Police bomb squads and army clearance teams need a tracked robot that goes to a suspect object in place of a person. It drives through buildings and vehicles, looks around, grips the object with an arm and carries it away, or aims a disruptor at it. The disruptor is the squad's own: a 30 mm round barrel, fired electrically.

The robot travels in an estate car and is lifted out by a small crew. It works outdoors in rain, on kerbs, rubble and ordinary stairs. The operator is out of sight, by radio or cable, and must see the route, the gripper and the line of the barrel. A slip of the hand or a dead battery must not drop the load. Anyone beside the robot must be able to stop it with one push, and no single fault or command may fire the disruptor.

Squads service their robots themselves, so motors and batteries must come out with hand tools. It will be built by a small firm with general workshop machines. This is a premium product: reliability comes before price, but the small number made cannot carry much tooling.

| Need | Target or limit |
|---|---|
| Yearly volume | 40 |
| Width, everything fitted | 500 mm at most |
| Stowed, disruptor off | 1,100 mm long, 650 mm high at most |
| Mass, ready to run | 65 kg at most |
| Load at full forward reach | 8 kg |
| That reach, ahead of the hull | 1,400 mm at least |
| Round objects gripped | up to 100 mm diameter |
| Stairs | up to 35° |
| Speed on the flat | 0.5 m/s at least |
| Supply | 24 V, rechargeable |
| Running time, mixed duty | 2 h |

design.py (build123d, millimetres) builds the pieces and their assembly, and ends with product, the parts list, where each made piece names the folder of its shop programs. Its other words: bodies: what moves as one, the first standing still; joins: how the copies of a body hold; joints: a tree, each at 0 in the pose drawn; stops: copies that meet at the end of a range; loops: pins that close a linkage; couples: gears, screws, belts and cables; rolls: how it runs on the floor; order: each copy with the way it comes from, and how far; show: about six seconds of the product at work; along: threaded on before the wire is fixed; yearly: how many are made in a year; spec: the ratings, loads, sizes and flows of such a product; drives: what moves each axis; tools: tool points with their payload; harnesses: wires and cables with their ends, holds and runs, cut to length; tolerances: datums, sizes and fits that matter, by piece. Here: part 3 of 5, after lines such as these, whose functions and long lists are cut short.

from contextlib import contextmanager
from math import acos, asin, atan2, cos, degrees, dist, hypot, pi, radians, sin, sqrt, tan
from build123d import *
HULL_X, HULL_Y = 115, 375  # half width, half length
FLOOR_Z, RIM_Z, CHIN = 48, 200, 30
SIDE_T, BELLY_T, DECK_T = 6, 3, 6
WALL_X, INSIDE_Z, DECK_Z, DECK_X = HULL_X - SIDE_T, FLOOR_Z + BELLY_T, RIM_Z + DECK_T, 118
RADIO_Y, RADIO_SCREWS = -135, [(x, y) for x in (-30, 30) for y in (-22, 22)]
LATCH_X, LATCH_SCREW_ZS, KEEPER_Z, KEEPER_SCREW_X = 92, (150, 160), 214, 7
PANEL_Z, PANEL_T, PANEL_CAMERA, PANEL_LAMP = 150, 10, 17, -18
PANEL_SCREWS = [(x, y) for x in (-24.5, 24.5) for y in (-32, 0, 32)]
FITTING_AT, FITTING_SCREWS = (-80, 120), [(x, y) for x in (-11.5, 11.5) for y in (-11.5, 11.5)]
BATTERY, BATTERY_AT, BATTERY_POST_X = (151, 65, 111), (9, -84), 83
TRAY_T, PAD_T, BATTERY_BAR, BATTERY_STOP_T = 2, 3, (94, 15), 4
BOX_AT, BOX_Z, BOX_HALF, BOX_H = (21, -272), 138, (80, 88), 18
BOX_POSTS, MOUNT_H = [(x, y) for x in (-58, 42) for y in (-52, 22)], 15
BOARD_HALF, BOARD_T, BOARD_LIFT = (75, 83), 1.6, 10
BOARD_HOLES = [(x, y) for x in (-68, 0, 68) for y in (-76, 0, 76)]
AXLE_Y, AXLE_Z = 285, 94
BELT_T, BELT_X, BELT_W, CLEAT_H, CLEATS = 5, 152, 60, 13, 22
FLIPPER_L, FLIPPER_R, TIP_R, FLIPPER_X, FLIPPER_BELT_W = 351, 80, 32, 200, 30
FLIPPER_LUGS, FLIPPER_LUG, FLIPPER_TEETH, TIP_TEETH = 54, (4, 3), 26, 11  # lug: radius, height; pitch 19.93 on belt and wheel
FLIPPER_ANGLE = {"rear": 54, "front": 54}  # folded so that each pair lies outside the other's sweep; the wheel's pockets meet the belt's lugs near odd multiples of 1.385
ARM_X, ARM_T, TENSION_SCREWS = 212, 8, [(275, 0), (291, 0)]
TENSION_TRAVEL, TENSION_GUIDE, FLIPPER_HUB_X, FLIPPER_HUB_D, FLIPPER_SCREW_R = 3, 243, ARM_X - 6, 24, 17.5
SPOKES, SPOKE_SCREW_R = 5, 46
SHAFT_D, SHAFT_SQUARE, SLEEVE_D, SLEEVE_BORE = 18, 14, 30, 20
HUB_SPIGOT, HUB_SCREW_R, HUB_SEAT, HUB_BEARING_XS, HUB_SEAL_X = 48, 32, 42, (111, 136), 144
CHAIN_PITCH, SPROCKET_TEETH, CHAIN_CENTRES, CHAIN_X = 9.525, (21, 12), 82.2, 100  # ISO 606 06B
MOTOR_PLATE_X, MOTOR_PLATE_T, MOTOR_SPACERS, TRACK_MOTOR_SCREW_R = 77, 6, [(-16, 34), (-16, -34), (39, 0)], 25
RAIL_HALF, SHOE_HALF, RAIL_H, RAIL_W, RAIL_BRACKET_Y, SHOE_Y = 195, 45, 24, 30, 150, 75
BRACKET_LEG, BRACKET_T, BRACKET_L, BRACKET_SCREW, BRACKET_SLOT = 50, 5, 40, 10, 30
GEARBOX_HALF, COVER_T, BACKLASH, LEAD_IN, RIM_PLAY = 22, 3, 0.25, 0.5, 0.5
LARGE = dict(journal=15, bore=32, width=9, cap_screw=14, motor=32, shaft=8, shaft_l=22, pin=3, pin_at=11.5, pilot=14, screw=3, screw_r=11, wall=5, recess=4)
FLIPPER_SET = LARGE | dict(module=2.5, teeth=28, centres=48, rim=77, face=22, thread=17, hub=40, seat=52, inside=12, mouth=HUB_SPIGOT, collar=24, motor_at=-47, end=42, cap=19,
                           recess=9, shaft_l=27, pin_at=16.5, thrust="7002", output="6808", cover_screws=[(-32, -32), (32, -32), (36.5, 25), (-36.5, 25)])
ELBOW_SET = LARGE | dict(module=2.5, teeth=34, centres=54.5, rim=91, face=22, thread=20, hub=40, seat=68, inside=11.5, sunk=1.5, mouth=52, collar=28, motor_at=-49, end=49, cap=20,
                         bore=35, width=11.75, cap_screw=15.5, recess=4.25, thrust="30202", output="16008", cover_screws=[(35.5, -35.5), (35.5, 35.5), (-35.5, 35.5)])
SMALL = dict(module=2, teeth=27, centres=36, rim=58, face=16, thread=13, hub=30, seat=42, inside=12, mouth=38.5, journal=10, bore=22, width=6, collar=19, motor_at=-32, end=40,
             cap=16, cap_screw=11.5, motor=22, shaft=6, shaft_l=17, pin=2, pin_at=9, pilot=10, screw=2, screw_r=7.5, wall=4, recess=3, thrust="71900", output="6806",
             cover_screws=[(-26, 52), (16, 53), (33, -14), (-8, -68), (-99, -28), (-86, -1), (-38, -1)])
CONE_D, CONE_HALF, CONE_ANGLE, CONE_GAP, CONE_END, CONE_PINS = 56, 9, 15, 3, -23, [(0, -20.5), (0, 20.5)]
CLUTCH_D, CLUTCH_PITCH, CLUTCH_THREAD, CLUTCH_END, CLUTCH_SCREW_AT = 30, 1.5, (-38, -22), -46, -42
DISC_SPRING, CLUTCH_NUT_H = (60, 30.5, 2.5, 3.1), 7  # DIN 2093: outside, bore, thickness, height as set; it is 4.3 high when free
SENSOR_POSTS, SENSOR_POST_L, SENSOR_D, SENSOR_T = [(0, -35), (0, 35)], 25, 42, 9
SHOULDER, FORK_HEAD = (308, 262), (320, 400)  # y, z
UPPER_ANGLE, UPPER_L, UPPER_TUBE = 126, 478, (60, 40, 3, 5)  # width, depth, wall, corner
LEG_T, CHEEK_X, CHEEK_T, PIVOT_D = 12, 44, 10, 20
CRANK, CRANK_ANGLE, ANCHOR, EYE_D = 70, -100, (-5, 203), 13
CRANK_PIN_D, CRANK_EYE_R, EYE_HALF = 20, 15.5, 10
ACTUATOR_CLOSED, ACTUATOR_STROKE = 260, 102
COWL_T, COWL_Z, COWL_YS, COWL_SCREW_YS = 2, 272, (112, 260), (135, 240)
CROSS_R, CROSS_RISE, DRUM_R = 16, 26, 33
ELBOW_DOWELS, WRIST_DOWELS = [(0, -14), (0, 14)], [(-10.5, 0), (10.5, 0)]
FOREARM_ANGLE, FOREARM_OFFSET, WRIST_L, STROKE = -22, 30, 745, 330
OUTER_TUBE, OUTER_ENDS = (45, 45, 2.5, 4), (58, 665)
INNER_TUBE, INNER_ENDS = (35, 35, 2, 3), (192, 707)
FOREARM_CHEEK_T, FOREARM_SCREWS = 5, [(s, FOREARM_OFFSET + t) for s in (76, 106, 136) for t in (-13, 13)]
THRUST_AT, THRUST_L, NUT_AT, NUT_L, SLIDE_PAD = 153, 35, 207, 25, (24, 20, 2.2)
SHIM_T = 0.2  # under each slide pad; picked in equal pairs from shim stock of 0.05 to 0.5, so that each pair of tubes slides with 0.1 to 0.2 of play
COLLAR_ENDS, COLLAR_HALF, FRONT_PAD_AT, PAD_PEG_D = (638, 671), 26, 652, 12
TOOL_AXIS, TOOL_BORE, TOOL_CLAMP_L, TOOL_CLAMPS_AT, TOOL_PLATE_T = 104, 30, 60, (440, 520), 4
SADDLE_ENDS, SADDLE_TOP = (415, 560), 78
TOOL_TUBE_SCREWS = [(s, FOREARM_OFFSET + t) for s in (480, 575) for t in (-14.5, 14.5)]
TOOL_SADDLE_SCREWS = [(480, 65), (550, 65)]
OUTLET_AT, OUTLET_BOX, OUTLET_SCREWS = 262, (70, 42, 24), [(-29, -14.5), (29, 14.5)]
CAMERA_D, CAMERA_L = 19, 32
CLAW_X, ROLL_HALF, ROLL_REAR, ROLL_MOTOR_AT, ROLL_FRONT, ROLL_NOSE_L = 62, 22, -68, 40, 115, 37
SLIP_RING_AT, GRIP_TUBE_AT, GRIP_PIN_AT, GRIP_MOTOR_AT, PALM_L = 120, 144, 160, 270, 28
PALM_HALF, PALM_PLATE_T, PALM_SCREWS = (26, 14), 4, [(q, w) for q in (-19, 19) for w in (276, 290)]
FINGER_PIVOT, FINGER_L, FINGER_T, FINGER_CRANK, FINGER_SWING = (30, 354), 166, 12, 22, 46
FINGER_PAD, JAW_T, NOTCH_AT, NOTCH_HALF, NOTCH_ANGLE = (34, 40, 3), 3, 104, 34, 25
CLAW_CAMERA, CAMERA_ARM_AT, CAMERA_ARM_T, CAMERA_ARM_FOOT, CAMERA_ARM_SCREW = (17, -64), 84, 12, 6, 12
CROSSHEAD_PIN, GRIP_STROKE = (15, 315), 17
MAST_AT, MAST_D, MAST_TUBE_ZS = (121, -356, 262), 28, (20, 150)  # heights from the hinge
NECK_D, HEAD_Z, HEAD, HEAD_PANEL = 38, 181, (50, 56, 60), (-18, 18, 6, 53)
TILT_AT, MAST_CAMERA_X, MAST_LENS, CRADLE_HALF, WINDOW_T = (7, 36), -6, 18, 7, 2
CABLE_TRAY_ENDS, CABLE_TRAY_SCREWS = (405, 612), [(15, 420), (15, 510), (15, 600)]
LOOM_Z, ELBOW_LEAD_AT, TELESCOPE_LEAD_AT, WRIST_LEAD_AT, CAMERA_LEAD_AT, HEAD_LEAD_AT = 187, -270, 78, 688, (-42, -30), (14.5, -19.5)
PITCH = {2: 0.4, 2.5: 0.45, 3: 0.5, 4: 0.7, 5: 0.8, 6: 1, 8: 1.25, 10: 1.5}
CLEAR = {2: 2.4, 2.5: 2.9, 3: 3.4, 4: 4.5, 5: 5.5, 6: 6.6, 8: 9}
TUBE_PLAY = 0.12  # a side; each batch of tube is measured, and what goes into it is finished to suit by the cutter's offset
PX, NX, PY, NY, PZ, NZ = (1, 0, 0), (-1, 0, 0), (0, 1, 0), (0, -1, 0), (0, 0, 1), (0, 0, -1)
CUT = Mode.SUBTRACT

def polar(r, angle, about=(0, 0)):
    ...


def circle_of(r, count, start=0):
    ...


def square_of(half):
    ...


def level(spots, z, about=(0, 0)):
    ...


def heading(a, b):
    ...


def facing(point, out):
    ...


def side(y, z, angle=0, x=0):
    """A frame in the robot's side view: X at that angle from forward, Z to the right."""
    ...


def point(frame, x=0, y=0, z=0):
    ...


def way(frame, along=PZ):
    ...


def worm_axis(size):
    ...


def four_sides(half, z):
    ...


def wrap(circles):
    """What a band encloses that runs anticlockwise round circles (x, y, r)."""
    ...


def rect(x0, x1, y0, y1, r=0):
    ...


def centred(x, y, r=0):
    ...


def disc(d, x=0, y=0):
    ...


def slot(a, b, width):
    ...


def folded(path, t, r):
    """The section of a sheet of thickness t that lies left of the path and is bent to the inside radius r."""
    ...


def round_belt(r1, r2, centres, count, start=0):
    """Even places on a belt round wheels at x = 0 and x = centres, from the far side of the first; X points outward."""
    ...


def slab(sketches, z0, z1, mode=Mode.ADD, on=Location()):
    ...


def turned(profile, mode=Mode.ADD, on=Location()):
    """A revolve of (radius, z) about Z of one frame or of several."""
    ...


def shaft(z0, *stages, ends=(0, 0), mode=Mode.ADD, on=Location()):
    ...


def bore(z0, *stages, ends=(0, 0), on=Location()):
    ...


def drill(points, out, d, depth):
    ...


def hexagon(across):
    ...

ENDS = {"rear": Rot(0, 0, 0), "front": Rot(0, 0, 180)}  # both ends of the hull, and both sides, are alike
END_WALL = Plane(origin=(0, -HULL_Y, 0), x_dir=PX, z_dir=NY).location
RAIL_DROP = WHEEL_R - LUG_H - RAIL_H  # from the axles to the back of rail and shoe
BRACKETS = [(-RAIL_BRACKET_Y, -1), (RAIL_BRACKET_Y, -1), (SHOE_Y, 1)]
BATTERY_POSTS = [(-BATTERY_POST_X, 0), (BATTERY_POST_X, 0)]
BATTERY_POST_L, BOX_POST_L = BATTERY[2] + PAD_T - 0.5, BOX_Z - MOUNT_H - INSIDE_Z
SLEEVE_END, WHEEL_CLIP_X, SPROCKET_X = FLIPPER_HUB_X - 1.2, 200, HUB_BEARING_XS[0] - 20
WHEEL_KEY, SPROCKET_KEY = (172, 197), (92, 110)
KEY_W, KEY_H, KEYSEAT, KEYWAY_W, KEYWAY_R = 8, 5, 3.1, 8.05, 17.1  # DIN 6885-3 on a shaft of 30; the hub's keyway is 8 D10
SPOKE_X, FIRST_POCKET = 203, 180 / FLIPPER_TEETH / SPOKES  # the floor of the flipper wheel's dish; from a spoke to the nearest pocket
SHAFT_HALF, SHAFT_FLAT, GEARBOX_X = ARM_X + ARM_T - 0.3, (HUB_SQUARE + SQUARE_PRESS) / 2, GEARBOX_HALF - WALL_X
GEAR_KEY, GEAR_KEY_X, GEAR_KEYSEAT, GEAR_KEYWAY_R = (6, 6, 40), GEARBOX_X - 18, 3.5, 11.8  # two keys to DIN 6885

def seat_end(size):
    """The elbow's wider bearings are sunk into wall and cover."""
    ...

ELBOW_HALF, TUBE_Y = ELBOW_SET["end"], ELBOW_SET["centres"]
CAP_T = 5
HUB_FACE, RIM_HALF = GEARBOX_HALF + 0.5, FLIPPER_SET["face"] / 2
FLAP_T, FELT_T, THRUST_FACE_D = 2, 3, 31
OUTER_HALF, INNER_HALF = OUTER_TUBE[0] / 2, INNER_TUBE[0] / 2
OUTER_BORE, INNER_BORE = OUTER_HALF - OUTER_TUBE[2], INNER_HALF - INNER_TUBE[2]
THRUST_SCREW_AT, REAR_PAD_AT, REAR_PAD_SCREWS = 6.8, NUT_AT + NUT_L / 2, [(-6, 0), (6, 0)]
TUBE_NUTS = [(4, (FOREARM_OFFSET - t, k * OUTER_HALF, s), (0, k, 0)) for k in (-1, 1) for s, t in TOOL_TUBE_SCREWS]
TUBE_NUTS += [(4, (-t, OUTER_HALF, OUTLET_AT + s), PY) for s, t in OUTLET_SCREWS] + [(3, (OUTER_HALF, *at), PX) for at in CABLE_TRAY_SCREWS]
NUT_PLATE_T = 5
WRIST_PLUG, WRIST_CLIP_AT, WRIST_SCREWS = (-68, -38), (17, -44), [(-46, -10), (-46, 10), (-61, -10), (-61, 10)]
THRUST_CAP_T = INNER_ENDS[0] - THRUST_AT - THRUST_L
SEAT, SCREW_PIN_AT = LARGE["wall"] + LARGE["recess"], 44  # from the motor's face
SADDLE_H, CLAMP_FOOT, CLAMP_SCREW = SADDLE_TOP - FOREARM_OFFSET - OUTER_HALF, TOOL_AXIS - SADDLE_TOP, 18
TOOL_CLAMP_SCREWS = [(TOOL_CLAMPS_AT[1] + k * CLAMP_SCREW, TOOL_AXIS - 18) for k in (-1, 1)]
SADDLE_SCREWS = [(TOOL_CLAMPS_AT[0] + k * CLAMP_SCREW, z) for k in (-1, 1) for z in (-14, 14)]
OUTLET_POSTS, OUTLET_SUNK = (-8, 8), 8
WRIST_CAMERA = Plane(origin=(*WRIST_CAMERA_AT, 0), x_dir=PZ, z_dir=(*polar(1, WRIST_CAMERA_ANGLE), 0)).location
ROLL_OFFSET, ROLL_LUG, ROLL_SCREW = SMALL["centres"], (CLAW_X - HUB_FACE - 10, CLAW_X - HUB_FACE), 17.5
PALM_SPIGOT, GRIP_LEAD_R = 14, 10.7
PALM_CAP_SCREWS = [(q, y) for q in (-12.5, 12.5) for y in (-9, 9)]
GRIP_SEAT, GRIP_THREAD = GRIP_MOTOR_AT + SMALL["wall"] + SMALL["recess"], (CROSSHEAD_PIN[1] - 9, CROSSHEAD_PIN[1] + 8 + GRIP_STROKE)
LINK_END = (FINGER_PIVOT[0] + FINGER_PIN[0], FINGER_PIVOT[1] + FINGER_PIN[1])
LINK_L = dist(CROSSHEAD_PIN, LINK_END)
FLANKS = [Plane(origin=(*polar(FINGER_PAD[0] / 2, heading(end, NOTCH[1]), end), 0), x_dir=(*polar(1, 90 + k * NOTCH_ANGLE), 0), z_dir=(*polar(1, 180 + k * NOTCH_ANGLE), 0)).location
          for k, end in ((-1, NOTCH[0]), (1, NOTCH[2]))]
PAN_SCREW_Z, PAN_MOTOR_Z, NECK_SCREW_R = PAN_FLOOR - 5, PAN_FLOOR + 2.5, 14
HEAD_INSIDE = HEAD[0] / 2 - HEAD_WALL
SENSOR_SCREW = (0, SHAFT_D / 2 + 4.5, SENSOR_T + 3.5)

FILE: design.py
def make_outer_ring(d, outside, width):
    step = 0.32 * (outside - d)
    lip = d + step + 0.1
    with BuildPart() as ring:
        shaft(0, (outside, width), ends=(0.3, 0.3))
        bore(0, (outside - step, 0.3), (lip, 0.3 * width + 0.02), (lip - 1.4, 0.7 * width - 0.02), (lip, width - 0.3), (outside - step, width))
    return ring.part


def make_lip_seal(d, outside, width):
    lip, rim, t = d / 2, outside / 2, (outside - d) / 8
    with BuildPart() as seal:
        turned([(rim, 0), (rim, width), (lip, width), (lip, 0.3 * width), (lip + t, 0.3 * width), (lip + t, width - t), (rim - t, width - t), (rim - t, 0)])
    return seal.part


def make_flange_bush():
    with BuildPart() as bush:
        shaft(-16, (SLEEVE_BORE, 0), (26, 1), ends=(0.4, 0))
        bore(-16, (SHAFT_D + 0.06, 1))
    return bush.part

def make_circlip(groove, outside, thickness):
    with BuildPart() as clip:
        slab(disc(outside) - disc(groove) - rect(-outside, 0, -1.5, 1.5), 0, thickness)
    return clip.part


def make_key(width, height, length):
    with BuildPart() as key:
        slab(slot((0, width / 2), (0, length - width / 2), width), 0, height, on=Plane.YZ)
    return key.part


def pitch_radius(teeth):
    return CHAIN_PITCH / 2 / sin(pi / teeth)


CHAIN_ROLLERS = round_belt(*map(pitch_radius, SPROCKET_TEETH), CHAIN_CENTRES, 34)


def sprocket(teeth, start):
    r = pitch_radius(teeth)
    slab(disc(2 * r + 4), CHAIN_X - 2.6, CHAIN_X + 2.6)
    slab([Rot(0, 0, start + 360 * k / teeth) * wrap([(r, 0, 3.4), (r + 3, 0, 4.3)]) for k in range(teeth)], CHAIN_X - 3, CHAIN_X + 3, CUT)


def make_axle_sprocket():
    with BuildPart() as wheel:
        sprocket(SPROCKET_TEETH[0], 180)
        shaft(SPROCKET_X, (46, WALL_X - 3), (38, HUB_BEARING_XS[0] - 0.5), (33.5, HUB_BEARING_XS[0]))
        slab(disc(SLEEVE_D + 0.04) + rect(0, KEYWAY_R, -KEY_W / 2, KEY_W / 2), SPROCKET_X, HUB_BEARING_XS[0], CUT)
    return wheel.part


def make_motor_sprocket():
    with BuildPart() as wheel:
        sprocket(SPROCKET_TEETH[1], 0)
        shaft(CHAIN_X - 14, (26, CHAIN_X))
        bore(CHAIN_X - 14, (12, CHAIN_X + 3))
        slab(rect(-2.02, 2.02, 0, 7.8), CHAIN_X - 14, CHAIN_X + 3, CUT)  # DIN 6885 keyway
        drill([(0, 13, CHAIN_X - 9)], PY, 5, 13)
    return wheel.part


def make_chain():
    band = lambda more: wrap([(0, 0, pitch_radius(SPROCKET_TEETH[0]) + more), (CHAIN_CENTRES, 0, pitch_radius(SPROCKET_TEETH[1]) + more)])
    with BuildPart() as chain:
        slab(band(4.1) - band(-4.1), 2.9, 5.4)
        slab(band(4.1) - band(-4.1), -5.4, -2.9)
        slab([at * disc(6.35) for at in CHAIN_ROLLERS], -2.9, 2.9)
    return chain.part


TRACK_MOTOR_L, MOTOR_L = 160, {"flipper": 112, "elbow": 145, "screw": 85, "wrist": 120, "roll": 92, "small": 82, "pan": 48}


def make_track_motor():
    with BuildPart() as motor:
        shaft(-TRACK_MOTOR_L, (50, -135), (58, -52), (60, 0), (32, 3), ends=(2, 0))  # brake, motor, gear, pilot
        drill([(0, 0, 3)], PZ, 12.1, 23)
        drill(level(circle_of(TRACK_MOTOR_SCREW_R, 4, 45), 0), PZ, 5, 10)
    return motor.part


def make_track_motor_shaft():
    with BuildPart() as output:
        shaft(-19.9, (12, 26), ends=(0, 0.5))
        slab(rect(-2, 2, 3.5, 7.5), 9, 25)  # DIN 6885 key 4x4x16
    return output.part


def make_gearmotor(size, length):
    with BuildPart() as motor:
        shaft(-length, (size["motor"] - 2, -0.42 * length), (size["motor"], 0), (size["pilot"] - 0.04, 2), ends=(1, 0))
        drill([(0, 0, 2)], PZ, size["shaft"] + 0.06, 14)
        drill(level(circle_of(size["screw_r"], 4, 45), 0), PZ, size["screw"], 6)
    return motor.part


def make_gearmotor_shaft(size):
    with BuildPart() as output:
        shaft(-11.9, (size["shaft"] - 0.02, size["shaft_l"]), ends=(0, 0.5))
        shaft(0.5 - size["journal"] / 2, (size["pin"], size["journal"] / 2 - 0.5), on=facing((0, 0, size["pin_at"]), PX), ends=(0.4, 0.4))
    return output.part


def make_pan_motor():
    with BuildPart() as motor:
        shaft(-MOTOR_L["pan"], (15.95, 0), (6.9, 1.5))
        drill([(0, 0, 1.5)], PZ, 3.06, 7.5)
    return motor.part


def make_small_shaft(length):
    with BuildPart() as output:
        shaft(-5.9, (3, length))
        slab(rect(-2, 2, 1, 2), length - 5.5, length, CUT)
    return output.part


def make_tilt_motor():
    """A worm gearmotor: its motor hangs below the shaft, toward -X."""
    with BuildPart() as motor:
        slab([rect(-10, 10, -8, 8, 1), rect(-30, -10, -6, 6)], -10, 0)
        drill([(0, 0, 0)], PZ, 3.06, 6)
        drill([(k * 7, 0, -10) for k in (-1, 1)], NZ, 2, 4)
    return motor.part


def make_actuator_case():
    along = facing((0, 0, 0), PX)
    with BuildPart() as case:
        slab(wrap([(0, 0, 12), (20, -12, 0), (20, 12, 0)]), -10, 10)
        slab(rect(18, 62, -76, 21, 8), -27, 27)
        shaft(60, (38, ACTUATOR_CLOSED - 30), on=along)
        shaft(60, (50, 170), ends=(0, 3), on=Pos(0, -48) * along)
        bore(70, (30.1, 90 + ACTUATOR_STROKE), (25.1, ACTUATOR_CLOSED), on=along)
        drill([(0, 0, 10)], PZ, EYE_D + 0.02, 20)
    return case.part


def make_actuator_rod():
    with BuildPart() as rod:
        shaft(70 - ACTUATOR_CLOSED, (30, 90 - ACTUATOR_CLOSED), (25, -16), on=facing((0, 0, 0), PX))
        slab(wrap([(0, 0, CRANK_EYE_R), (-18, 7, 0), (-18, -7, 0)]), -EYE_HALF, EYE_HALF)
        drill([(0, 0, EYE_HALF)], PZ, CRANK_PIN_D + 0.06, 2 * EYE_HALF)
    return rod.part


def make_lead_screw():
    stop = NUT_AT + NUT_L + STROKE
    with BuildPart() as screw:
        shaft(THRUST_AT + 37, (7.98, THRUST_AT + 51), (12, stop), (20, stop + 6))
        drill([(10, 0, THRUST_AT + SCREW_PIN_AT)], PX, 3, 20)
    return screw.part


NUT_HOLES = [hole for s, _ in REAR_PAD_SCREWS for hole in four_sides(INNER_BORE - TUBE_PLAY, REAR_PAD_AT + s)]


def make_lead_nut():
    with BuildPart() as nut:
        slab(centred(INNER_BORE - TUBE_PLAY, INNER_BORE - TUBE_PLAY, 2) - disc(12.1), NUT_AT, NUT_AT + NUT_L)
        for at, out in NUT_HOLES:
            drill([at], out, 3, 7.5)
    return nut.part


def make_slip_ring_stator():
    with BuildPart() as stator:
        slab(disc(32.95) - disc(25.1), 0, 19)
    return stator.part


def make_slip_ring_rotor():
    with BuildPart() as rotor:
        slab(disc(25) - disc(15.04), 0, 20)
    return rotor.part


def make_camera():
    with BuildPart() as camera:
        shaft(-CAMERA_L, (CAMERA_D, 0), ends=(1, 0.5))
        turned([(0, 0), (7.5, 0), (6, -2), (0, -0.8)], CUT)
    return camera.part


def make_lamp():
    with BuildPart() as lamp:
        slab(centred(18.8, 11.8, 3.5), 0, 6)
    return lamp.part


BATTERY_TABS = [(k * 62, 10) for k in (-1, 1)]


def make_battery():
    length, width, height = BATTERY
    with BuildPart() as battery:
        slab(centred(length / 2, width / 2, 3), 0, height)
        for x, y in BATTERY_TABS:  # 6.3 mm tabs
            slab(rect(x - 3, x + 3, y - 3.15, y + 3.15), height, height + 7)
    return battery.part


FUSE_HALF, FUSE_LEAD_Z = 16, 6


def make_fuse_holder():
    with BuildPart() as holder:
        slab(centred(FUSE_HALF, 7, 2), 0, 12)
        slab(centred(12, 5.5, 2), 12, 24)  # the cap over the blade fuse
    return holder.part


def flange_fitting():
    slab(centred(15.5, 15.5, 3), 0, 2.5)
    drill(level(FITTING_SCREWS, 2.5), PZ, CLEAR[3], 2.5)


def make_tether_socket():
    with BuildPart() as socket:
        flange_fitting()
        shaft(-12, (19, 9), ends=(0, 1))
        drill([(0, 0, 9)], PZ, 14, 5)
    return socket.part


def make_intercom():
    with BuildPart() as intercom:
        flange_fitting()
        shaft(-12, (19, 0), (24, 7), ends=(0, 1))
        drill(level(circle_of(6.5, 6) + [(0, 0)], 7), PZ, 3.5, 1.5)
    return intercom.part


def make_latch():
    """On the rear wall: Y up, Z out. Its hook lies over the keeper's lip."""
    with BuildPart() as latch:
        slab(rect(-12, 12, 143, 196, 2), 0, 2)
        slab(rect(-11, 11, 166, 196, 2), 2, 11)
        slab(rect(-11, 11, 190, 222, 1), 9, 11)
        slab(rect(-11, 11, 219, 222), 4.5, 9)
        slab(rect(-13, 13, 141, 145, 1), 0, 9)
        drill([(0, z, 2) for z in LATCH_SCREW_ZS], PZ, CLEAR[4], 2)
        drill([(k * KEEPER_SCREW_X, KEEPER_Z, 11) for k in (-1, 1)], PZ, 6, 2)  # for the keeper's screws
    return latch.part


def make_keeper():
    with BuildPart() as keeper:
        slab(rect(-11, 11, 209, 219, 1), 0, 2)
        slab(rect(-3.5, 3.5, 215, 219), 2, 9)
        drill([(k * KEEPER_SCREW_X, KEEPER_Z, 2) for k in (-1, 1)], PZ, CLEAR[3], 2)
    return keeper.part


def make_antenna():
    with BuildPart() as antenna:
        turned([(0, -13), (6, -13), (6, 0), (20, 0), (20, 41, 5), (0, 41)])
    return antenna.part


def make_radio():
    with BuildPart() as radio:
        slab(centred(36, 28, 3), -20, 0)
        drill(level(RADIO_SCREWS, 0), PZ, 3, 7)
    return radio.part


def make_mast_socket():
    with BuildPart() as socket:
        shaft(-12, (12, 9))
        slab(hexagon(16), 0, 2)
    return socket.part


def make_mast_plug():
    with BuildPart() as plug:
        shaft(2, (15, 19), ends=(0, 1.5))
        shaft(0, (11, 24), ends=(0, 1.5), on=facing((0, 0, 13), PX))
        bore(2, (12, 9.5))
    return plug.part


def make_stop_button():
    with BuildPart() as button:
        turned([(0, -18), (8, -18), (8, 0), (10, 0), (10, 3), (6, 3), (6, 8), (10, 8), (10, 17, 5), (0, 17)])
    return button.part


def make_main_switch():
    with BuildPart() as switch:
        shaft(-20, (18, -10), (20, 0), (24, 4), (10, 14), (17, 34), ends=(0, 1.5))
    return switch.part


def make_key_switch():  # with its key drawn: safe
    with BuildPart() as switch:
        shaft(-22, (18, -10), (20, 0), (24, 4), ends=(0, 1))
        slab(centred(4, 1), 1, 4, CUT)
    return switch.part


ARM_PLUG_L = 40


def make_arm_socket():
    with BuildPart() as socket:
        shaft(-14, (20, 0), (25, 3), ends=(1, 0.5))
        drill([(0, 0, 3)], PZ, 14, 12)
    return socket.part


def make_arm_plug():
    with BuildPart() as plug:
        turned([(0, -8), (7, -8), (7, 3), (9.5, 3), (9.5, 24), (7, 26), (5, ARM_PLUG_L), (0, ARM_PLUG_L)])
    return plug.part


CLIP_LIFT, CLIP_REACH, CLIP_FOOT, TIE_MOUNT_H, GROMMET_HOLE = 3, 6, 2, 5, 6.2


def make_p_clip(d):
    """Z along the cable, Y away from the face that it is screwed to."""
    low, screw = -d / 2 - CLIP_LIFT, d / 2 + CLIP_REACH
    with BuildPart() as clip:
        slab(disc(d + 2.4) + rect(0, screw + 4, low, low + CLIP_FOOT) + rect(0, d / 2 + 1, low, 0) - disc(d), -4, 4)
        drill([(screw, low, 0)], NY, CLEAR[3], CLIP_FOOT)
    return clip.part


def make_grommet():
    with BuildPart() as grommet:
        shaft(-2.5, (8, -1.2), (GROMMET_HOLE, 1.2), (8, 2.5), ends=(0.6, 0.6))
        bore(-2.5, (3.8, 2.5))
    return grommet.part


def make_cable_bush(length):
    with BuildPart() as bush:
        shaft(-length, (GROMMET_HOLE + 0.4, 0), (8, 1.3), ends=(0.5, 0.6))
        bore(-length, (3.8, 1.3))
    return bush.part


def make_shoulder_lip():  # under the cowl, it wipes the fork's drum from behind
    with BuildPart() as lip:
        slab(folded([polar(DRUM_R - 0.5, 189, SHOULDER), (COWL_YS[1] - 2, COWL_Z), (COWL_YS[1] - 20, COWL_Z)], FLAP_T, FLAP_T), 0.3 - CHEEK_X, CHEEK_X - 0.3, on=Plane.YZ)
    return lip.part


def make_tie_mount():
    with BuildPart() as mount:
        slab(centred(9.5, 9.5, 2), 0, 2)
        slab(rect(-4.5, 4.5, 2, TIE_MOUNT_H) - rect(-2.5, 2.5, 2, 3.7), -3, 3, on=Plane.XZ)
    return mount.part


def make_rubber_mount():
    with BuildPart() as mount:
        shaft(-9, (4, 0), (15, MOUNT_H))
        drill([(0, 0, MOUNT_H)], PZ, 4, 6)
    return mount.part


def make_standoff():
    with BuildPart() as standoff:
        slab(disc(4.2) - disc(3), 0, BOARD_LIFT)
    return standoff.part


def make_star_knob():
    with BuildPart() as knob:
        shaft(-40, (8, 0), (18, 20), (36, 34), ends=(0.6, 2))
        slab([disc(14, *at) for at in circle_of(20, 5)], 20, 34, CUT)
    return knob.part


def make_outlet_post():
    with BuildPart() as outlet:
        shaft(-14, (6, 0), (13, 4), (8, 8), (12, 22), ends=(0.5, 1))
    return outlet.part


# The links' frames

ELBOW = polar(TUBE_Y, UPPER_ANGLE - 90, polar(UPPER_L, UPPER_ANGLE, FORK_HEAD))
FORK, UPPER, FORE = side(*SHOULDER), side(*ELBOW, UPPER_ANGLE), side(*ELBOW, FOREARM_ANGLE)
UPPER_AXIS = UPPER * worm_axis(ELBOW_SET)
TUBES = FORE * worm_axis({"centres": FOREARM_OFFSET})
WRIST = FORE * Pos(WRIST_L, FOREARM_OFFSET - SMALL["centres"])
CLAW = WRIST * Plane(origin=(0, ROLL_OFFSET, CLAW_X), x_dir=PY, z_dir=NX).location
CLAW_LENS = CLAW * Pos(*CLAW_CAMERA, CAMERA_ARM_AT + 20)
OUTLET = FORE * Pos(OUTLET_AT, FOREARM_OFFSET, -OUTER_HALF) * Rot(180, 0, 0)
CRANK_PIN = polar(CRANK, CRANK_ANGLE, SHOULDER)
ACTUATOR, ACTUATOR_L = side(*ANCHOR, heading(ANCHOR, CRANK_PIN)), dist(ANCHOR, CRANK_PIN)
MAST = Pos(*MAST_AT)
HEAD_FRAME = MAST * Pos(0, 0, HEAD_Z)
TILT = HEAD_FRAME * Pos(0, *TILT_AT) * Rot(-90, 0, 0)
TILT_MOTOR = HEAD_FRAME * Plane(origin=(HEAD_INSIDE - 10, *TILT_AT), x_dir=PZ, z_dir=NX).location
PAN_MOTOR = MAST * Pos(0, 0, PAN_MOTOR_Z) * Rot(0, 180, 0)
AXLE, OVER = side(-AXLE_Y, AXLE_Z), Rot(180, 0, 0)
TRACK_MOTOR, FLIPPER_BOX = AXLE * Pos(CHAIN_CENTRES, 0, MOTOR_PLATE_X), AXLE * Pos(0, 0, GEARBOX_X) * Rot(0, 180, 0)
BATTERIES = [Pos(BATTERY_AT[0], BATTERY_AT[1] + k * BATTERY[1] / 2, INSIDE_Z + TRAY_T + PAD_T - 0.5) * Rot(0, 0, 90 - 90 * k) for k in (1, -1)]
FUSE = Pos(48, BATTERY_AT[1], INSIDE_Z + TRAY_T + BATTERY_POST_L + 3)
JAWS = {"upper": CLAW * Rot(90, 0, 0), "lower": CLAW * Rot(0, 0, 180) * Rot(90, 0, 0)}


# Assembly, in its order: each copy gets its place, its body, its joins and its step

places, bodies, joins, order = {}, {"hull": []}, [], []
benches, bench_body = [order], ["hull"]


def copy(piece, place, body=None, **joined):
    places.setdefault(piece, []).append(place)
    name = f"{piece}-{len(places[piece])}"
    bodies.setdefault(body or bench_body[-1], []).append(name)
    joins.extend([name, other, how] for how, others in joined.items() for other in ([others] if isinstance(others, str) else others))
    return name


def step(names, frame, out=PZ, travel=60, lift=0, **how):
    """lift: it then leaves the hull upward."""
    move = {"path": [[travel * v for v in way(frame, out)], [0, 0, lift]]} if lift else {"from": way(frame, out), "travel": travel}
    benches[-1].append({"put": names, **({} if "in_place" in how or "path" in how else move), **how})


def put(piece, place, out=PZ, travel=60, body=None, lift=0, **joined):
    name = copy(piece, place, body, **joined)
    step([name], place, out, travel, lift)
    return name


def screw(standard, d, length, place, body=None):
    screw_sizes.add((standard, d, length))
    return copy(f"{SCREW_NAMES[standard]} M{d}x{length}", place, body)


def screws(standard, d, length, frame, points, out=PZ, body=None):
    step([screw(standard, d, length, frame * facing(p, out), body) for p in points], frame, out, length + 2)


def dowel(d, length, place, out=PZ, body=None, **joined):
    dowel_sizes.add((d, length))
    return put(f"Dowel {d}x{length}", place, out, length + 10, body, **joined)


def clinch_nuts(d, on, frame, spots, wall):
    """Behind a wall whose outer face is the frame's XY."""
    step([copy(f"Clinch nut M{d}", frame * facing(at, NZ), press=on) for at in level(spots, -wall)], frame, NZ, 20)


def bearing(kind, place, out, inner, outer, travel=60):
    """inner, outer: the body of that ring, and the copy that it is pressed on, if any."""
    step([copy(f"Bearing {kind} {ring}", place, body, **({"press": seat} if seat else {})) for ring, (body, seat) in (("inner", inner), ("outer", outer))], place, out, travel)


@contextmanager
def bench(name, body="hull"):
    benches.append([])
    bench_body.append(body)
    yield
    bench_body.pop()
    built = benches.pop()
    benches[-1].append({"group": name, "steps": built})


SCREW_NAMES = {"ISO4762": "Cap screw", "ISO7380": "Button screw", "ISO10642": "Sunk screw", "ISO4026": "Set screw"}
CAP, BUTTON, SUNK, GRUB = SCREW_NAMES
screw_sizes, dowel_sizes, joints, couples, drives, holds, ways = set(), set(), [], [], [], {}, {}


def joint(name, on, frame, along=PZ, kind="hinge", moves=None, **more):
    joints.append({"name": name, "type": kind, "on": on, "moves": moves or name, "at": point(frame), "axis": way(frame, along), **more})


def cut_way(on, mouth, d, depth):
    piece, _, number = on.rpartition("-")
    ways.setdefault(piece, []).append((places[piece][int(number) - 1].inverse() * mouth, d, depth))
    return next(body for body, names in bodies.items() if on in names)


def cable_ways(piece):
    """Its holes for grommets, and its threads for cable clips."""
    for mouth, d, depth in ways[piece]:
        bore(-depth, (d, 0), on=mouth)


def p_clip(name, d, on, frame, at, up, along, wall):
    place = frame * Plane(origin=at, x_dir=Vector(up).cross(Vector(along)), z_dir=along).location * Pos(0, d / 2 + CLIP_LIFT)
    foot = place * facing((d / 2 + CLIP_REACH, -d / 2 - CLIP_LIFT, 0), PY)
    body = cut_way(on, foot, 3, wall)
    holds[name] = {"by": put(f"P-clip {d}", place, PY, 30, body), "at": point(place), "along": way(place)}
    screws(BUTTON, 3, 5, foot, [(0, 0, CLIP_FOOT)], body=body)


def grommet(on, frame, at, out, wall):
    mouth = frame * facing(at, out)
    return put("Grommet", mouth * Pos(0, 0, -wall / 2), travel=20, body=cut_way(on, mouth, GROMMET_HOLE, wall), snap=on)


def cable_bush(on, mouth, length):
    put(f"Cable bush {length}", mouth, travel=20, body=cut_way(on, mouth, GROMMET_HOLE, length + 2), press=on)


def tie_mount(name, on, at, up, along, bundle, travel=4):
    place = Plane(origin=at, x_dir=along, z_dir=up).location
    holds[name] = {"tie": put("Tie mount", place, travel=travel, lift=60, glue=on), "at": point(place, z=TIE_MOUNT_H + bundle / 2), "along": along}


def fit_gearmotor(piece, size, face, rotor):
    pair = [copy(piece, face), copy(piece + " shaft", face, rotor)]
    step(pair, face, NZ, 160)
    screws(CAP, size["screw"], 2 * size["wall"], face, level(circle_of(size["screw_r"], 4, 45), size["wall"]))
    return pair


def fit_clutch(frame):
    """The wheel's rim lies between the cones; gives the hub and the sliding cone."""
    hub = put("Clutch hub", frame)
    for at in CONE_PINS:
        dowel(5, 14, frame * Pos(*at, -7), NZ, press=hub)
    return hub, put("Clutch cone", frame * OVER)


def fit_gearbox(name, size, frame, kind, angle, fixed, moving):
    """angle: how the wheel stands in the housing."""
    flipper, rotor, axis, output = size is FLIPPER_SET, name + " worm", frame * worm_axis(size), frame * Rot(0, 0, angle)
    worm_piece, cap, cover = ("Worm", "Worm cap", "Gear cover") if flipper else (kind + " worm", kind + " cap", kind + " cover")
    spun, face = axis * Rot(0, 0, size["teeth"] * angle % 360), axis * Pos(0, 0, size["motor_at"])
    case = put(kind + " housing", frame)
    motor_end = axis * Pos(0, 0, -size["collar"] - size["width"])
    if not flipper:
        motor = fit_gearmotor(kind + " gearmotor", size, face, rotor)
        bearing(size["thrust"], motor_end, PZ, (rotor, None), (fixed, None), 100)
    with bench(name + " wheel", moving):
        wheel = put(kind + " gear", output)
        near, far = fit_clutch(output) if flipper else (wheel, wheel)
        bearing(size["output"], frame * Pos(0, 0, size["inside"]), PZ, (moving, near), (fixed, case))
        bearing(size["output"], frame * Pos(0, 0, -seat_end(size)), NZ, (moving, far), (fixed, None))
    step([f"@{name} wheel"], frame, NZ)
    put(cover, frame * Pos(0, 0, -GEARBOX_HALF), NZ)
    screws(SUNK, 3, 10, frame, level(size["cover_screws"], -GEARBOX_HALF), NZ)
    with bench(rotor, rotor):
        worm_shaft = put(worm_piece, spun)
        bearing(size["thrust"], axis * Pos(0, 0, size["collar"]), PZ, (rotor, worm_shaft), (fixed, None))
    step(["@" + rotor], axis, PZ, 100, lead=pi * size["module"], at=point(axis))  # screwed in through the wheel's throat; the free wheel rolls with it as it is pushed home
    put(cap, axis * Pos(0, 0, size["end"]))
    screws(BUTTON, 4, 12, axis, level(square_of(size["cap_screw"]), size["end"] + CAP_T))
    if flipper:
        bearing(size["thrust"], motor_end, NZ, (rotor, None), (fixed, None))
        with bench(name + " motor", fixed):
            put("Motor flange", face)
            motor = fit_gearmotor(kind + " gearmotor", size, face, rotor)
        step([f"@{name} motor"], axis, NZ)
        screws(CAP, 4, 12, face, level(square_of(size["cap_screw"]), 0), NZ)
    places[kind + " gearmotor shaft"][-1] = spun * Pos(0, 0, size["motor_at"])
    joint(rotor, fixed, axis)
    couples.append({"follows": rotor, "drive": name, "ratio": size["teeth"], "between": [worm_shaft, wheel]})
    return motor


SENSOR = OVER * Pos(0, 0, GEARBOX_HALF + SENSOR_POST_L)


def fit_flipper_drive(end, flippers, angle):
    """The sensor reads the shaft behind the clutch, so a slip loses no angle."""
    box, axle, turn = end * FLIPPER_BOX, end * AXLE * Rot(0, 0, angle), Rot(0, 0, 180 - angle)
    with bench(flippers + " gearbox"):
        motor = fit_gearbox(flippers, FLIPPER_SET, box, "Flipper", 180 - angle, "hull", flippers)
        stack, height = box * turn * Pos(0, 0, CONE_END) * OVER, 2 * DISC_SPRING[3]
        put("Disc spring", stack, body=flippers)
        put("Disc spring", stack * Pos(0, 0, height) * OVER, NZ, body=flippers)
        put("Clutch nut", stack * Pos(0, 0, height), body=flippers)
        step([copy("Sensor post", box * SENSOR * Pos(*at, -SENSOR_POST_L)) for at in SENSOR_POSTS], box, NZ)
        step([copy("Angle sensor", box * SENSOR), copy("Angle sensor rotor", box * turn * SENSOR, flippers)], box, NZ)
        screws(BUTTON, 3, 8, box * SENSOR, level(SENSOR_POSTS, 3))
    step([f"@{flippers} gearbox"], box, PY, 170)
    with bench(flippers + " shaft", flippers):
        shaft_name = put("Flipper shaft", axle)
        for side_angle in (0, 180):
            put("Gear key", axle * Rot(0, 0, side_angle) * Pos(SHAFT_D / 2 - GEAR_KEYSEAT, 0, GEAR_KEY_X), PX, press=shaft_name)
    step([f"@{flippers} shaft"], axle, NZ, 350)
    screws(GRUB, 4, 5, box * turn, [(0, -SHAFT_D / 2 - 5, CLUTCH_SCREW_AT)], NY, flippers)
    screws(GRUB, 3, 4, box * turn * SENSOR, [(0, SHAFT_D / 2 + 4, SENSOR_SCREW[2])], PY, flippers)
    joint(flippers, "hull", box)
    drives.append({"joint": flippers, "by": motor, "rated": 100, "peak": 130, "speed": 10, "brake": True})


def fit_hub(frame, body, driven):
    """No press force passes the balls: the outboard bearing goes onto the sleeve first and slides into its seat, while a tube backs the inboard bearing's inner ring."""
    inboard, outboard = (frame * Pos(0, 0, x) for x in HUB_BEARING_XS)
    with bench(body + " hub"):
        housing = put("Hub housing", frame)
        sleeve_piece = "Drive sleeve" if driven else "Idler sleeve"
        sleeve_name = f"{sleeve_piece}-{len(places.get(sleeve_piece, [])) + 1}"
        bearing("6806", inboard, NZ, (body, sleeve_name), ("hull", housing))
        with bench(body + " sleeve", body):
            put(sleeve_piece, frame)
            put("Hub seal", frame * Pos(0, 0, HUB_SEAL_X), NZ, 80, "hull", press=housing)  # a stepped tube drives it home together with the sleeve
            bearing("6806", outboard, NZ, (body, sleeve_name), ("hull", None), 80)
        step([f"@{body} sleeve"], frame, travel=80)
        put("Shaft bush", frame * Pos(0, 0, SLEEVE_END), body=body, press=sleeve_name)
        if driven:  # at the idler, the gearbox's bearings take the inner bush's place
            put("Shaft bush", frame * Pos(0, 0, SPROCKET_X - 3.5) * OVER, body=body, press=sleeve_name)
            key = copy("Sprocket key", frame * Pos(SLEEVE_D / 2 - KEYSEAT, 0, SPROCKET_KEY[0]), body, press=sleeve_name)
            step([key], frame, path=[way(frame, (KEYSEAT + 0.2, 0, 0)), way(frame, (0, 0, -30))])
        else:
            put("Circlip 30", frame * Pos(0, 0, HUB_BEARING_XS[0] - 1.5), NZ, body=body, snap=sleeve_name)
    step([f"@{body} hub"], frame, travel=120)
    screws(CAP, 5, 10, frame, level(circle_of(HUB_SCREW_R, 4, 45), HULL_X + 5))
    joint(body, "hull", Pos(*point(frame, z=BELT_X)), NX)
    return sleeve_name


def fit_track_drive(end, hand, body, sleeve_name):
    frame, face, rotor = end * AXLE, end * TRACK_MOTOR, hand + " track motor"
    wheel = put("Axle sprocket", frame, NZ, 30, body, 160, glue=sleeve_name)  # retaining compound against fretting; key and circlip carry the load
    put("Circlip 30", frame * Pos(0, 0, SPROCKET_X - 1.5), NZ, 10, body, 160, snap=sleeve_name)
    for at in MOTOR_SPACERS:  # bonded, so that they stay when the motor is changed
        put("Motor spacer", face * Pos(*at, MOTOR_PLATE_T), NZ, 40, lift=160, glue="Hull side-1" if hand == "right" else "Hull side-2")
    with bench(rotor):
        put("Motor plate", face)
        motor = [copy("Track gearmotor", face), copy("Track gearmotor shaft", face, rotor)]
        step(motor, face, NZ)
        screws(BUTTON, 5, 12, face, level(circle_of(TRACK_MOTOR_SCREW_R, 4, 45), MOTOR_PLATE_T))
        pinion = put("Motor sprocket", frame * Pos(CHAIN_CENTRES, 0), body=rotor)
        screws(GRUB, 5, 6, frame, [(CHAIN_CENTRES, 13.5, CHAIN_X - 9)], PY, rotor)
    step(["@" + rotor], face, path=[way(face, (0, 0, -3.5)), way(face, (12, 19, 0)), [0, 0, 160]])
    for at in MOTOR_SPACERS:
        for name in (copy("Washer M6", face * Pos(*at, -1.6)), screw(CAP, 6, 40, face * facing((*at, -1.6), NZ))):
            step([name], face, path=[way(face, (0, 0, -42)), way(face, (1.5 * at[0], 0, 0)), [0, 0, 170]])
    chain = copy("Chain", frame * Pos(0, 0, CHAIN_X))
    step([chain], frame, in_place="opened")
    joint(rotor, "hull", Pos(*point(face)), NX)
    couples.append({"follows": rotor, "drive": body, "between": [pinion, wheel], "belt": chain})
    drives.append({"joint": body, "by": motor, "rated": 16, "peak": 32, "speed": 438, "brake": True})


def fit_wheels(frame, body, sleeve_name):
    put("Wheel key", frame * Pos(SLEEVE_D / 2 - KEYSEAT, 0, WHEEL_KEY[0]), PX, 20, body, press=sleeve_name)
    wheel = put("Main wheel", frame, PZ, 110, body)
    put("Circlip 30", frame * Pos(0, 0, WHEEL_CLIP_X), body=body, snap=sleeve_name)
    return wheel


def fit_belt(kind, place, body=None):
    cords = copy(kind + " carcass", place, body)
    band = copy(kind + " belt", place, body, overmould=cords)
    for name in (cords, band):
        step([name], place, in_place="wound")
    return band


def fit_flipper(hub, frame, wheel_body, body, tip):
    arm, pitch = heading((0, 0), way(hub.inverse() * frame, PX)), 360 / FLIPPER_TEETH
    in_mesh = min(range(0, 360, 360 // SPOKES), key=lambda spoke: abs((spoke + FIRST_POCKET - arm + pitch / 2) % pitch - pitch / 2))
    wheel = put("Flipper wheel", hub * Rot(0, 0, in_mesh), body=wheel_body)
    screws(CAP, 5, 30, hub, level(circle_of(SPOKE_SCREW_R, SPOKES), SPOKE_X), body=wheel_body)
    with bench(tip + " arm", body):
        carrier = put("Tip carrier", frame * Pos(0, 0, ARM_X))
        dowel(6, 14, frame * Pos(TENSION_GUIDE, 0, ARM_X - ARM_T), press=carrier)
        roller = put("Tip wheel", frame * Pos(FLIPPER_L, 0), NZ, body=tip)
        put("Tip axle", frame * Pos(FLIPPER_L, 0), NZ)
        screws(BUTTON, 6, 20, frame, [(FLIPPER_L, 0, ARM_X + ARM_T)])
        put("Flipper arm", frame * Pos(0, 0, ARM_X))
        screws(BUTTON, 6, 16, frame, level(TENSION_SCREWS, ARM_X + ARM_T))
        put("Flipper hub", frame, NZ, press=next(name for name in bodies[body] if name.startswith("Flipper shaft")))
        screws(SUNK, 4, 12, frame, level(circle_of(FLIPPER_SCREW_R, 6), ARM_X + ARM_T))
    step([f"@{tip} arm"], frame)
    put("Hub cap", frame * Pos(0, 0, ARM_X + ARM_T), body=body)
    screws(SUNK, 5, 16, frame, [(0, 0, ARM_X + ARM_T + 3.5)], body=body)
    band = fit_belt("Flipper", frame * Pos(0, 0, FLIPPER_X), body)  # endless: it is rolled on with the tip carrier pushed back
    joint(tip, body, Pos(*point(frame, FLIPPER_L, 0, FLIPPER_X)), NX)
    couples.append({"follows": tip, "drive": wheel_body, "between": [roller, wheel], "belt": band})

def fit_chassis():
    belly = put("Belly", Pos())
    clinch_nuts(4, belly, END_WALL, [(x, z) for x in (-LATCH_X, LATCH_X) for z in LATCH_SCREW_ZS], BELLY_T)
    for end in ENDS.values():
        clinch_nuts(4, belly, end * END_WALL * Pos(0, PANEL_Z), PANEL_SCREWS, BELLY_T)
    for end in ENDS.values():
        put("Hull side", end * side(0, 0, 0, WALL_X), weld=belly)  # TIG, all round
    corners, wheels = [], {}
    for (name, end), hands in zip(ENDS.items(), (("right", "left"), ("left", "right"))):
        frame, flippers, angle = end * AXLE, name + " flippers", FLIPPER_ANGLE[name]
        track, idler = hands[0] + " track", hands[1] + " idler"
        driven = fit_hub(frame, track, True)
        fit_track_drive(end, hands[0], track, driven)
        fit_flipper_drive(end, flippers, angle)
        other = frame * OVER * Rot(0, 0, 180)  # the belt has an odd number of lugs
        corners += [(name, hands[0], frame, frame * Rot(0, 0, angle), track, driven), (name, hands[1], other, frame * Rot(0, 0, angle) * OVER, idler, fit_hub(other, idler, False))]
        screws(BUTTON, 5, 16, end * FLIPPER_BOX, level(FLIPPER_SET["cover_screws"], GEARBOX_HALF + SIDE_T))  # once the hub's spigot has centred the gearbox
    for end in ENDS.values():
        for up, piece, bracket, y in ((-1, "Track rail", "Rail bracket", 0), (1, "Tension shoe", "Shoe bracket", SHOE_Y)):
            frames = [end * Plane(origin=(HULL_X, at, AXLE_Z + up * RAIL_DROP), x_dir=PX, z_dir=(0, up, 0)).location for at, k in BRACKETS if k == up]
            for frame in frames:
                put(bracket, frame, PX)
                screws(BUTTON, 6, 12, frame, [(BRACKET_T, BRACKET_SLOT, k * BRACKET_SCREW) for k in (-1, 1)], PX)
            put(piece, end * Plane(origin=(BELT_X, y, AXLE_Z + up * RAIL_DROP), x_dir=PY, z_dir=(0, 0, up)).location)
            for frame in frames:
                screws(CAP, 5, 16, frame, [(BELT_X - HULL_X, BRACKET_T, k * BRACKET_SCREW) for k in (-1, 1)], PY)
    for _, _, hub, _, body, sleeve_name in corners:
        wheels[body] = fit_wheels(hub, body, sleeve_name)
    for hand, end in zip(("right", "left"), ENDS.values()):
        band = fit_belt("Main", end * AXLE * Pos(0, 0, BELT_X))  # endless: it slides on together with its two wheels, before rail and shoe are screwed tight
        couples.append({"follows": hand + " idler", "drive": hand + " track", "between": [wheels[hand + " idler"], wheels[hand + " track"]], "belt": band})
    for name, hand, hub, arm, body, _ in corners:
        fit_flipper(hub, arm, body, name + " flippers", f"{name} {hand} tip")


def fit_electrics():
    for at in level(BOX_POSTS, INSIDE_Z, BOX_AT):
        put("Box post", Pos(*at), travel=160)
        screws(BUTTON, 5, 12, Pos(), [(*at[:2], FLOOR_Z)], NZ)
        put("Rubber mount", Pos(*at[:2], INSIDE_Z + BOX_POST_L), travel=100)
    with bench("electronics"):
        frame = Pos(*BOX_AT, BOX_Z)
        box = put("Electronics box", frame)
        step([copy("Standoff", frame * Pos(*at), press=box) for at in BOARD_HOLES], frame, NZ)
    step(["@electronics"], frame, travel=100)
    screws(BUTTON, 4, 6, frame, level(BOX_POSTS, TRAY_T))
    put("Controller board", frame * Pos(0, 0, BOARD_LIFT), travel=100)
    screws(BUTTON, 3, 6, frame, level(BOARD_HOLES, BOARD_LIFT + BOARD_T))
    for end, fitting in zip(ENDS.values(), ("Tether socket", "Intercom")):
        wall = end * END_WALL
        frame = wall * Pos(0, PANEL_Z)
        grommet("Belly-1", frame, (0, PANEL_LAMP, 0), PZ, BELLY_T)
        panel = put("Camera panel", frame)
        screws(BUTTON, 4, 16, frame, level(PANEL_SCREWS, PANEL_T))
        put("Camera", frame * Pos(0, PANEL_CAMERA, PANEL_T), glue=panel)  # cameras and lamps are bedded in silicone, and push out
        put("Lamp", frame * Pos(0, PANEL_LAMP, PANEL_T - 5), glue=panel)
        put(fitting, wall * Pos(*FITTING_AT))
        screws(BUTTON, 3, 6, wall, level(FITTING_SCREWS, 2.5, FITTING_AT))
    frame = Pos(*BATTERY_AT, INSIDE_Z)
    tray = put("Battery tray", frame, PY, 40, lift=160)
    for at in BATTERY_POSTS:
        put("Battery post", frame * Pos(*at, TRAY_T), travel=160)
        screws(BUTTON, 5, 12, frame, [(*at, -BELLY_T)], NZ)
    put("Battery pad", frame * Pos(0, 0, TRAY_T), travel=160, glue=tray)
    for place in BATTERIES:
        put("Battery", place, travel=160)
    with bench("battery bar"):
        bar = put("Battery bar", frame * Pos(0, 0, TRAY_T + BATTERY_POST_L))
        for end in ENDS.values():
            put("Battery stop", frame * Pos(0, 0, TRAY_T + BATTERY_POST_L) * end, NZ, glue=bar)
    step(["@battery bar"], frame)
    screws(BUTTON, 5, 12, frame, level(BATTERY_POSTS, TRAY_T + BATTERY_POST_L + 3))
    put("Fuse holder", FUSE, glue="Battery bar-1")


def fit_gripper():
    face, half = CLAW * Pos(0, 0, GRIP_MOTOR_AT), PALM_HALF[1]
    put("Palm", face)
    motor = fit_gearmotor("Grip gearmotor", SMALL, face, "grip screw")
    with bench("grip screw", "grip screw"):
        spindle = put("Grip screw", CLAW)
        for z, out in ((GRIP_SEAT, NZ), (GRIP_SEAT + 10, PZ)):
            bearing("71900", CLAW * Pos(0, 0, z), out, ("grip screw", spindle), ("claw", None))
    step(["@grip screw"], CLAW)
    cap = put("Palm cap", face * Pos(0, 0, PALM_L))
    screws(SUNK, 3, 12, face, level(PALM_CAP_SCREWS, PALM_L + 4))
    put("Grip seal", face * Pos(0, 0, PALM_L), press=cap)
    with bench("jaws", "crosshead"):
        crosshead = put("Crosshead", CLAW * Pos(0, 0, CROSSHEAD_PIN[1]))
        for name, frame in JAWS.items():
            link, body = frame * Pos(*CROSSHEAD_PIN) * Rot(0, 0, heading(CROSSHEAD_PIN, LINK_END)), name + " link"
            pivot = frame * Pos(*FINGER_PIVOT)
            pins = [dowel(5, 20, link * Pos(0, 0, -10), body=body)]
            first = put("Finger link", link * Pos(0, 0, -FINGER_T / 2 - 3.3), NZ, body=body, press=pins[0])
            pins.append(dowel(5, 20, link * Pos(LINK_L, 0, -10), body=body, press=first))
            with bench(name + " finger", name + " finger"):
                finger = put("Finger", pivot)
                put("Finger bush", pivot, press=finger)
                plate = put("Jaw", pivot, NX)
                for flank in FLANKS:
                    screws(SUNK, 3, 10, pivot * flank, [(0, 0, JAW_T)])
                for flank in FLANKS:
                    put("Finger pad", pivot * flank * Pos(0, 0, JAW_T), glue=plate)
            step([f"@{name} finger"], frame)
            put("Finger link", link * Pos(0, 0, FINGER_T / 2 + 0.3), body=body, press=pins)
    step(["@jaws"], CLAW)
    plates = []
    for frame in JAWS.values():
        plates.append(put("Palm plate", frame * Pos(0, 0, half)))
        screws(BUTTON, 4, 10, frame, level(PALM_SCREWS, half + PALM_PLATE_T))
    for frame in JAWS.values():
        dowel(8, 36, frame * Pos(*FINGER_PIVOT, -18), press=plates)
    couples.append({"follows": "grip screw", "drive": "grip", "ratio": -360 / PITCH[10], "between": [spindle, crosshead]})
    drives.append({"joint": "grip", "by": motor, "rated": 2200, "peak": 2500, "speed": 3.3, "brake": True})


def fit_claw():
    housing = put("Roll housing", CLAW)
    for at in WRIST_DOWELS:
        dowel(4, 20, WRIST * Pos(*at, HUB_FACE - 10), NZ, press=housing)
    motor = fit_gearmotor("Roll gearmotor", LARGE, CLAW * Pos(0, 0, ROLL_MOTOR_AT), "claw")
    with bench("roll spindle", "claw"):
        spindle = put("Roll spindle", CLAW)
        for z, out in ((ROLL_MOTOR_AT + SEAT, NZ), (ROLL_FRONT - 13, PZ)):
            bearing("7002", CLAW * Pos(0, 0, z), out, ("claw", spindle), ("roll housing", None), 80)
    step(["@roll spindle"], CLAW, travel=80)
    nose = put("Roll nose", CLAW * Pos(0, 0, ROLL_FRONT), travel=70)
    screws(CAP, 3, 35, CLAW, level(square_of(ROLL_SCREW), ROLL_FRONT + ROLL_NOSE_L - 10))
    cable_bush(nose, CLAW * facing((-ROLL_HALF, 0, ROLL_FRONT + 15), NX), 5)
    ring = CLAW * Pos(0, 0, SLIP_RING_AT)
    step([copy("Slip ring stator", ring), copy("Slip ring rotor", ring, "claw", glue=spindle)], ring)
    screws(GRUB, 4, 5, CLAW, [(21.475, 0, ROLL_FRONT + 15)], PX)
    put("Lip seal", CLAW * Pos(0, 0, ROLL_FRONT + ROLL_NOSE_L - 7), press=nose)
    with bench("gripper", "claw"):
        fit_gripper()
        tube = put("Grip tube", CLAW, NZ, 100)
        for at, out in four_sides(20, GRIP_MOTOR_AT - PALM_SPIGOT / 2):
            screws(SUNK, 4, 8, CLAW, [at], out)
    step(["@gripper"], CLAW)
    dowel(5, 28, CLAW * facing((0, -14, GRIP_PIN_AT), PY), NZ, "claw", press=[tube, spindle])
    grommet(put("Roll cover", CLAW * Pos(0, 0, ROLL_REAR - 3), NZ), CLAW, (0, 0, ROLL_REAR - 3), NZ, 3)
    screws(BUTTON, 3, 8, CLAW, level(square_of(ROLL_SCREW), ROLL_REAR - 3), NZ)
    arm = put("Camera arm", CLAW * Pos(0, 0, CAMERA_ARM_AT), NY)
    screws(CAP, 4, 12, CLAW, [(CLAW_CAMERA[0], -ROLL_HALF - CAMERA_ARM_FOOT, CAMERA_ARM_AT + k * CAMERA_ARM_SCREW) for k in (-1, 1)], NY)
    put("Claw camera", CLAW_LENS, glue=arm)
    drives.append({"joint": "claw roll", "by": motor, "rated": 10, "peak": 12, "speed": 60})


def fit_inner_tube():
    put("Inner tube", TUBES)
    with bench("telescope drive", "forearm"):
        face = TUBES * Pos(0, 0, THRUST_AT)
        put("Thrust block", face)
        motor = fit_gearmotor("Telescope gearmotor", LARGE, face, "lead screw")
        with bench("lead screw", "lead screw"):
            spindle = put("Screw spindle", face)
            for z, out in ((SEAT, NZ), (THRUST_L - 13, PZ)):
                bearing("7002", face * Pos(0, 0, z), out, ("lead screw", spindle), ("forearm", None))
        step(["@lead screw"], face)
        put("Thrust cap", face * Pos(0, 0, THRUST_L))
        screws(SUNK, 4, 12, face, level(square_of(LARGE["cap_screw"]), THRUST_L + THRUST_CAP_T))
        screw_set = [copy("Lead screw", TUBES, "lead screw"), copy("Lead nut", TUBES, "inner tube")]
        step(screw_set, TUBES)
        dowel(3, 14, face * facing((-7, 0, SCREW_PIN_AT), PX), body="lead screw", press=[spindle, screw_set[0]])
    step(["@telescope drive"], TUBES, NZ, 390)
    for at, out in four_sides(INNER_HALF, REAR_PAD_AT):
        pad = TUBES * Plane(origin=at, x_dir=PZ, z_dir=out).location
        put("Rear shim", pad)
        put("Rear pad", pad * Pos(0, 0, SHIM_T))
        screws(SUNK, 3, 10, pad, level(REAR_PAD_SCREWS, SHIM_T + SLIDE_PAD[2] - 0.3))
    couples.append({"follows": "lead screw", "drive": "telescope", "ratio": -180, "between": screw_set, "unit": True})
    drives.append({"joint": "telescope", "by": motor, "rated": 480, "peak": 640, "speed": 15, "brake": True})


def fit_forearm():
    tube = put("Outer tube", TUBES)
    for d, at, out in TUBE_NUTS:  # brought in on a wand, and drawn into the wall by a screw
        seat = TUBES * facing(at, out) * Pos(0, 0, -OUTER_TUBE[2]) * OVER
        step([copy(f"Clinch nut M{d}", seat, press=tube)], seat, path=[way(seat, (0, 0, 14)), way(TUBES, (0, 0, OUTER_ENDS[1] + 10 - at[2]))])
    for at, out in four_sides(OUTER_BORE, FRONT_PAD_AT):
        pad = TUBES * Plane(origin=at, x_dir=PZ, z_dir=out).location
        name = f"front pad {len(places.get('Front pad', [])) + 1}"
        with bench(name, "forearm"):
            slider = put("Front pad", pad, press=tube)
            put("Insert", pad * Pos(0, 0, OUTER_TUBE[2]), press=slider)
            put("Front shim", pad * Pos(0, 0, -SHIM_T))
        step(["@" + name], pad, path=[way(pad, (0, 0, -4)), way(pad, (40, 0, 0))])
    with bench("inner tube", "inner tube"):
        fit_inner_tube()
    step(["@inner tube"], TUBES, NZ, 670)
    for at, out in four_sides(OUTER_HALF, THRUST_AT + THRUST_SCREW_AT):
        screws(BUTTON, 4, 8, TUBES, [at], out)
    for z in (-OUTER_BORE, OUTER_BORE - NUT_PLATE_T):
        for _, t in FOREARM_SCREWS[:2]:
            put("Nut plate", FORE * Pos(0, t, z), NX, 110, glue=tube)  # so that it stays when the cheeks come off
    grommet(tube, TUBES, (-OUTER_HALF, 0, TELESCOPE_LEAD_AT), NX, OUTER_TUBE[2])
    put("Tube cap", TUBES * Pos(0, 0, OUTER_ENDS[0]), NZ, press=tube)
    with bench("collar", "forearm"):
        collar = put("Collar", TUBES)
        put("Wiper", TUBES * Pos(0, 0, OUTER_ENDS[1]), NZ, glue=collar)
    step(["@collar"], TUBES, travel=90)
    for at, out in four_sides(COLLAR_HALF, FRONT_PAD_AT):
        screws(SUNK, 4, 8, TUBES, [at], out)
    grommet("Inner tube-1", TUBES, (-INNER_HALF, 0, WRIST_LEAD_AT), NX, INNER_TUBE[2])
    with bench("outlet", "forearm"):
        cable_bush(put("Outlet box", OUTLET), OUTLET * facing((OUTLET_BOX[0] / 2, 0, 12), PX), 12)
        for y in OUTLET_POSTS:
            put("Outlet post", OUTLET * facing((-OUTLET_BOX[0] / 2, y, 12), NX), travel=30)
    step(["@outlet"], OUTLET)
    screws(CAP, 4, 20, OUTLET, [(s, -t, OUTLET_BOX[2] - OUTLET_SUNK) for s, t in OUTLET_SCREWS])
    with bench("tool mount", "forearm"):
        put("Tool saddle", FORE)
        clamp, guide = [FORE * Plane(origin=(s, TOOL_AXIS, 0), x_dir=NZ, z_dir=PX).location for s in TOOL_CLAMPS_AT]
        put("Tool clamp", clamp, PY)
        screws(CAP, 5, 16, FORE, [(s, SADDLE_TOP - 8, z) for s, z in SADDLE_SCREWS], NY)
        screws(CAP, 5, 16, clamp, [(9, 27.5, k * CLAMP_SCREW) for k in (-1, 1)], PX)
    step(["@tool mount"], FORE, PY)
    put("Tool guide", guide, PY)
    for k in (-1, 1):
        put("Tool plate", FORE * Pos(0, 0, k * OUTER_HALF - TOOL_PLATE_T * (k < 0)), (0, 0, k))
        screws(BUTTON, 4, 8, FORE, level(TOOL_TUBE_SCREWS, k * (OUTER_HALF + TOOL_PLATE_T)), (0, 0, k))
        screws(BUTTON, 4, 10, FORE, level(TOOL_SADDLE_SCREWS + TOOL_CLAMP_SCREWS, k * (OUTER_HALF + TOOL_PLATE_T)), (0, 0, k))
    put("Cable tray", TUBES, PX)
    screws(BUTTON, 3, 5, TUBES, [(OUTER_HALF + TRAY_T, *at) for at in CABLE_TRAY_SCREWS], PX)
    with bench("wrist", "inner tube"):
        motor = fit_gearbox("wrist", SMALL, WRIST, "Wrist", 0, "inner tube", "roll housing")
        put("Camera", WRIST * WRIST_CAMERA, glue="Wrist housing-1")
        grommet("Wrist cover-1", WRIST, (0, 0, -GEARBOX_HALF), NZ, COVER_T - 0.5)
        grommet("Wrist cover-1", WRIST, (*CAMERA_LEAD_AT, -GEARBOX_HALF), NZ, COVER_T)
    step(["@wrist"], TUBES, travel=130)
    for k in (-1, 1):
        screws(BUTTON, 4, 8, WRIST, [(s, SMALL["centres"] + t, k * INNER_HALF) for s, t in WRIST_SCREWS], (0, 0, k), "inner tube")
    drives.append({"joint": "wrist", "by": motor, "rated": 50, "peak": 59, "speed": 12, "brake": True})


def fit_forearm_cheek(k):
    put("Forearm cheek", FORE * Pos(0, 0, k * OUTER_HALF - FOREARM_CHEEK_T * (k < 0)), (0, 0, k), body="forearm")
    screws(BUTTON, 5, 12, FORE, level(FOREARM_SCREWS, k * (OUTER_HALF + FOREARM_CHEEK_T)), (0, 0, k), "forearm")
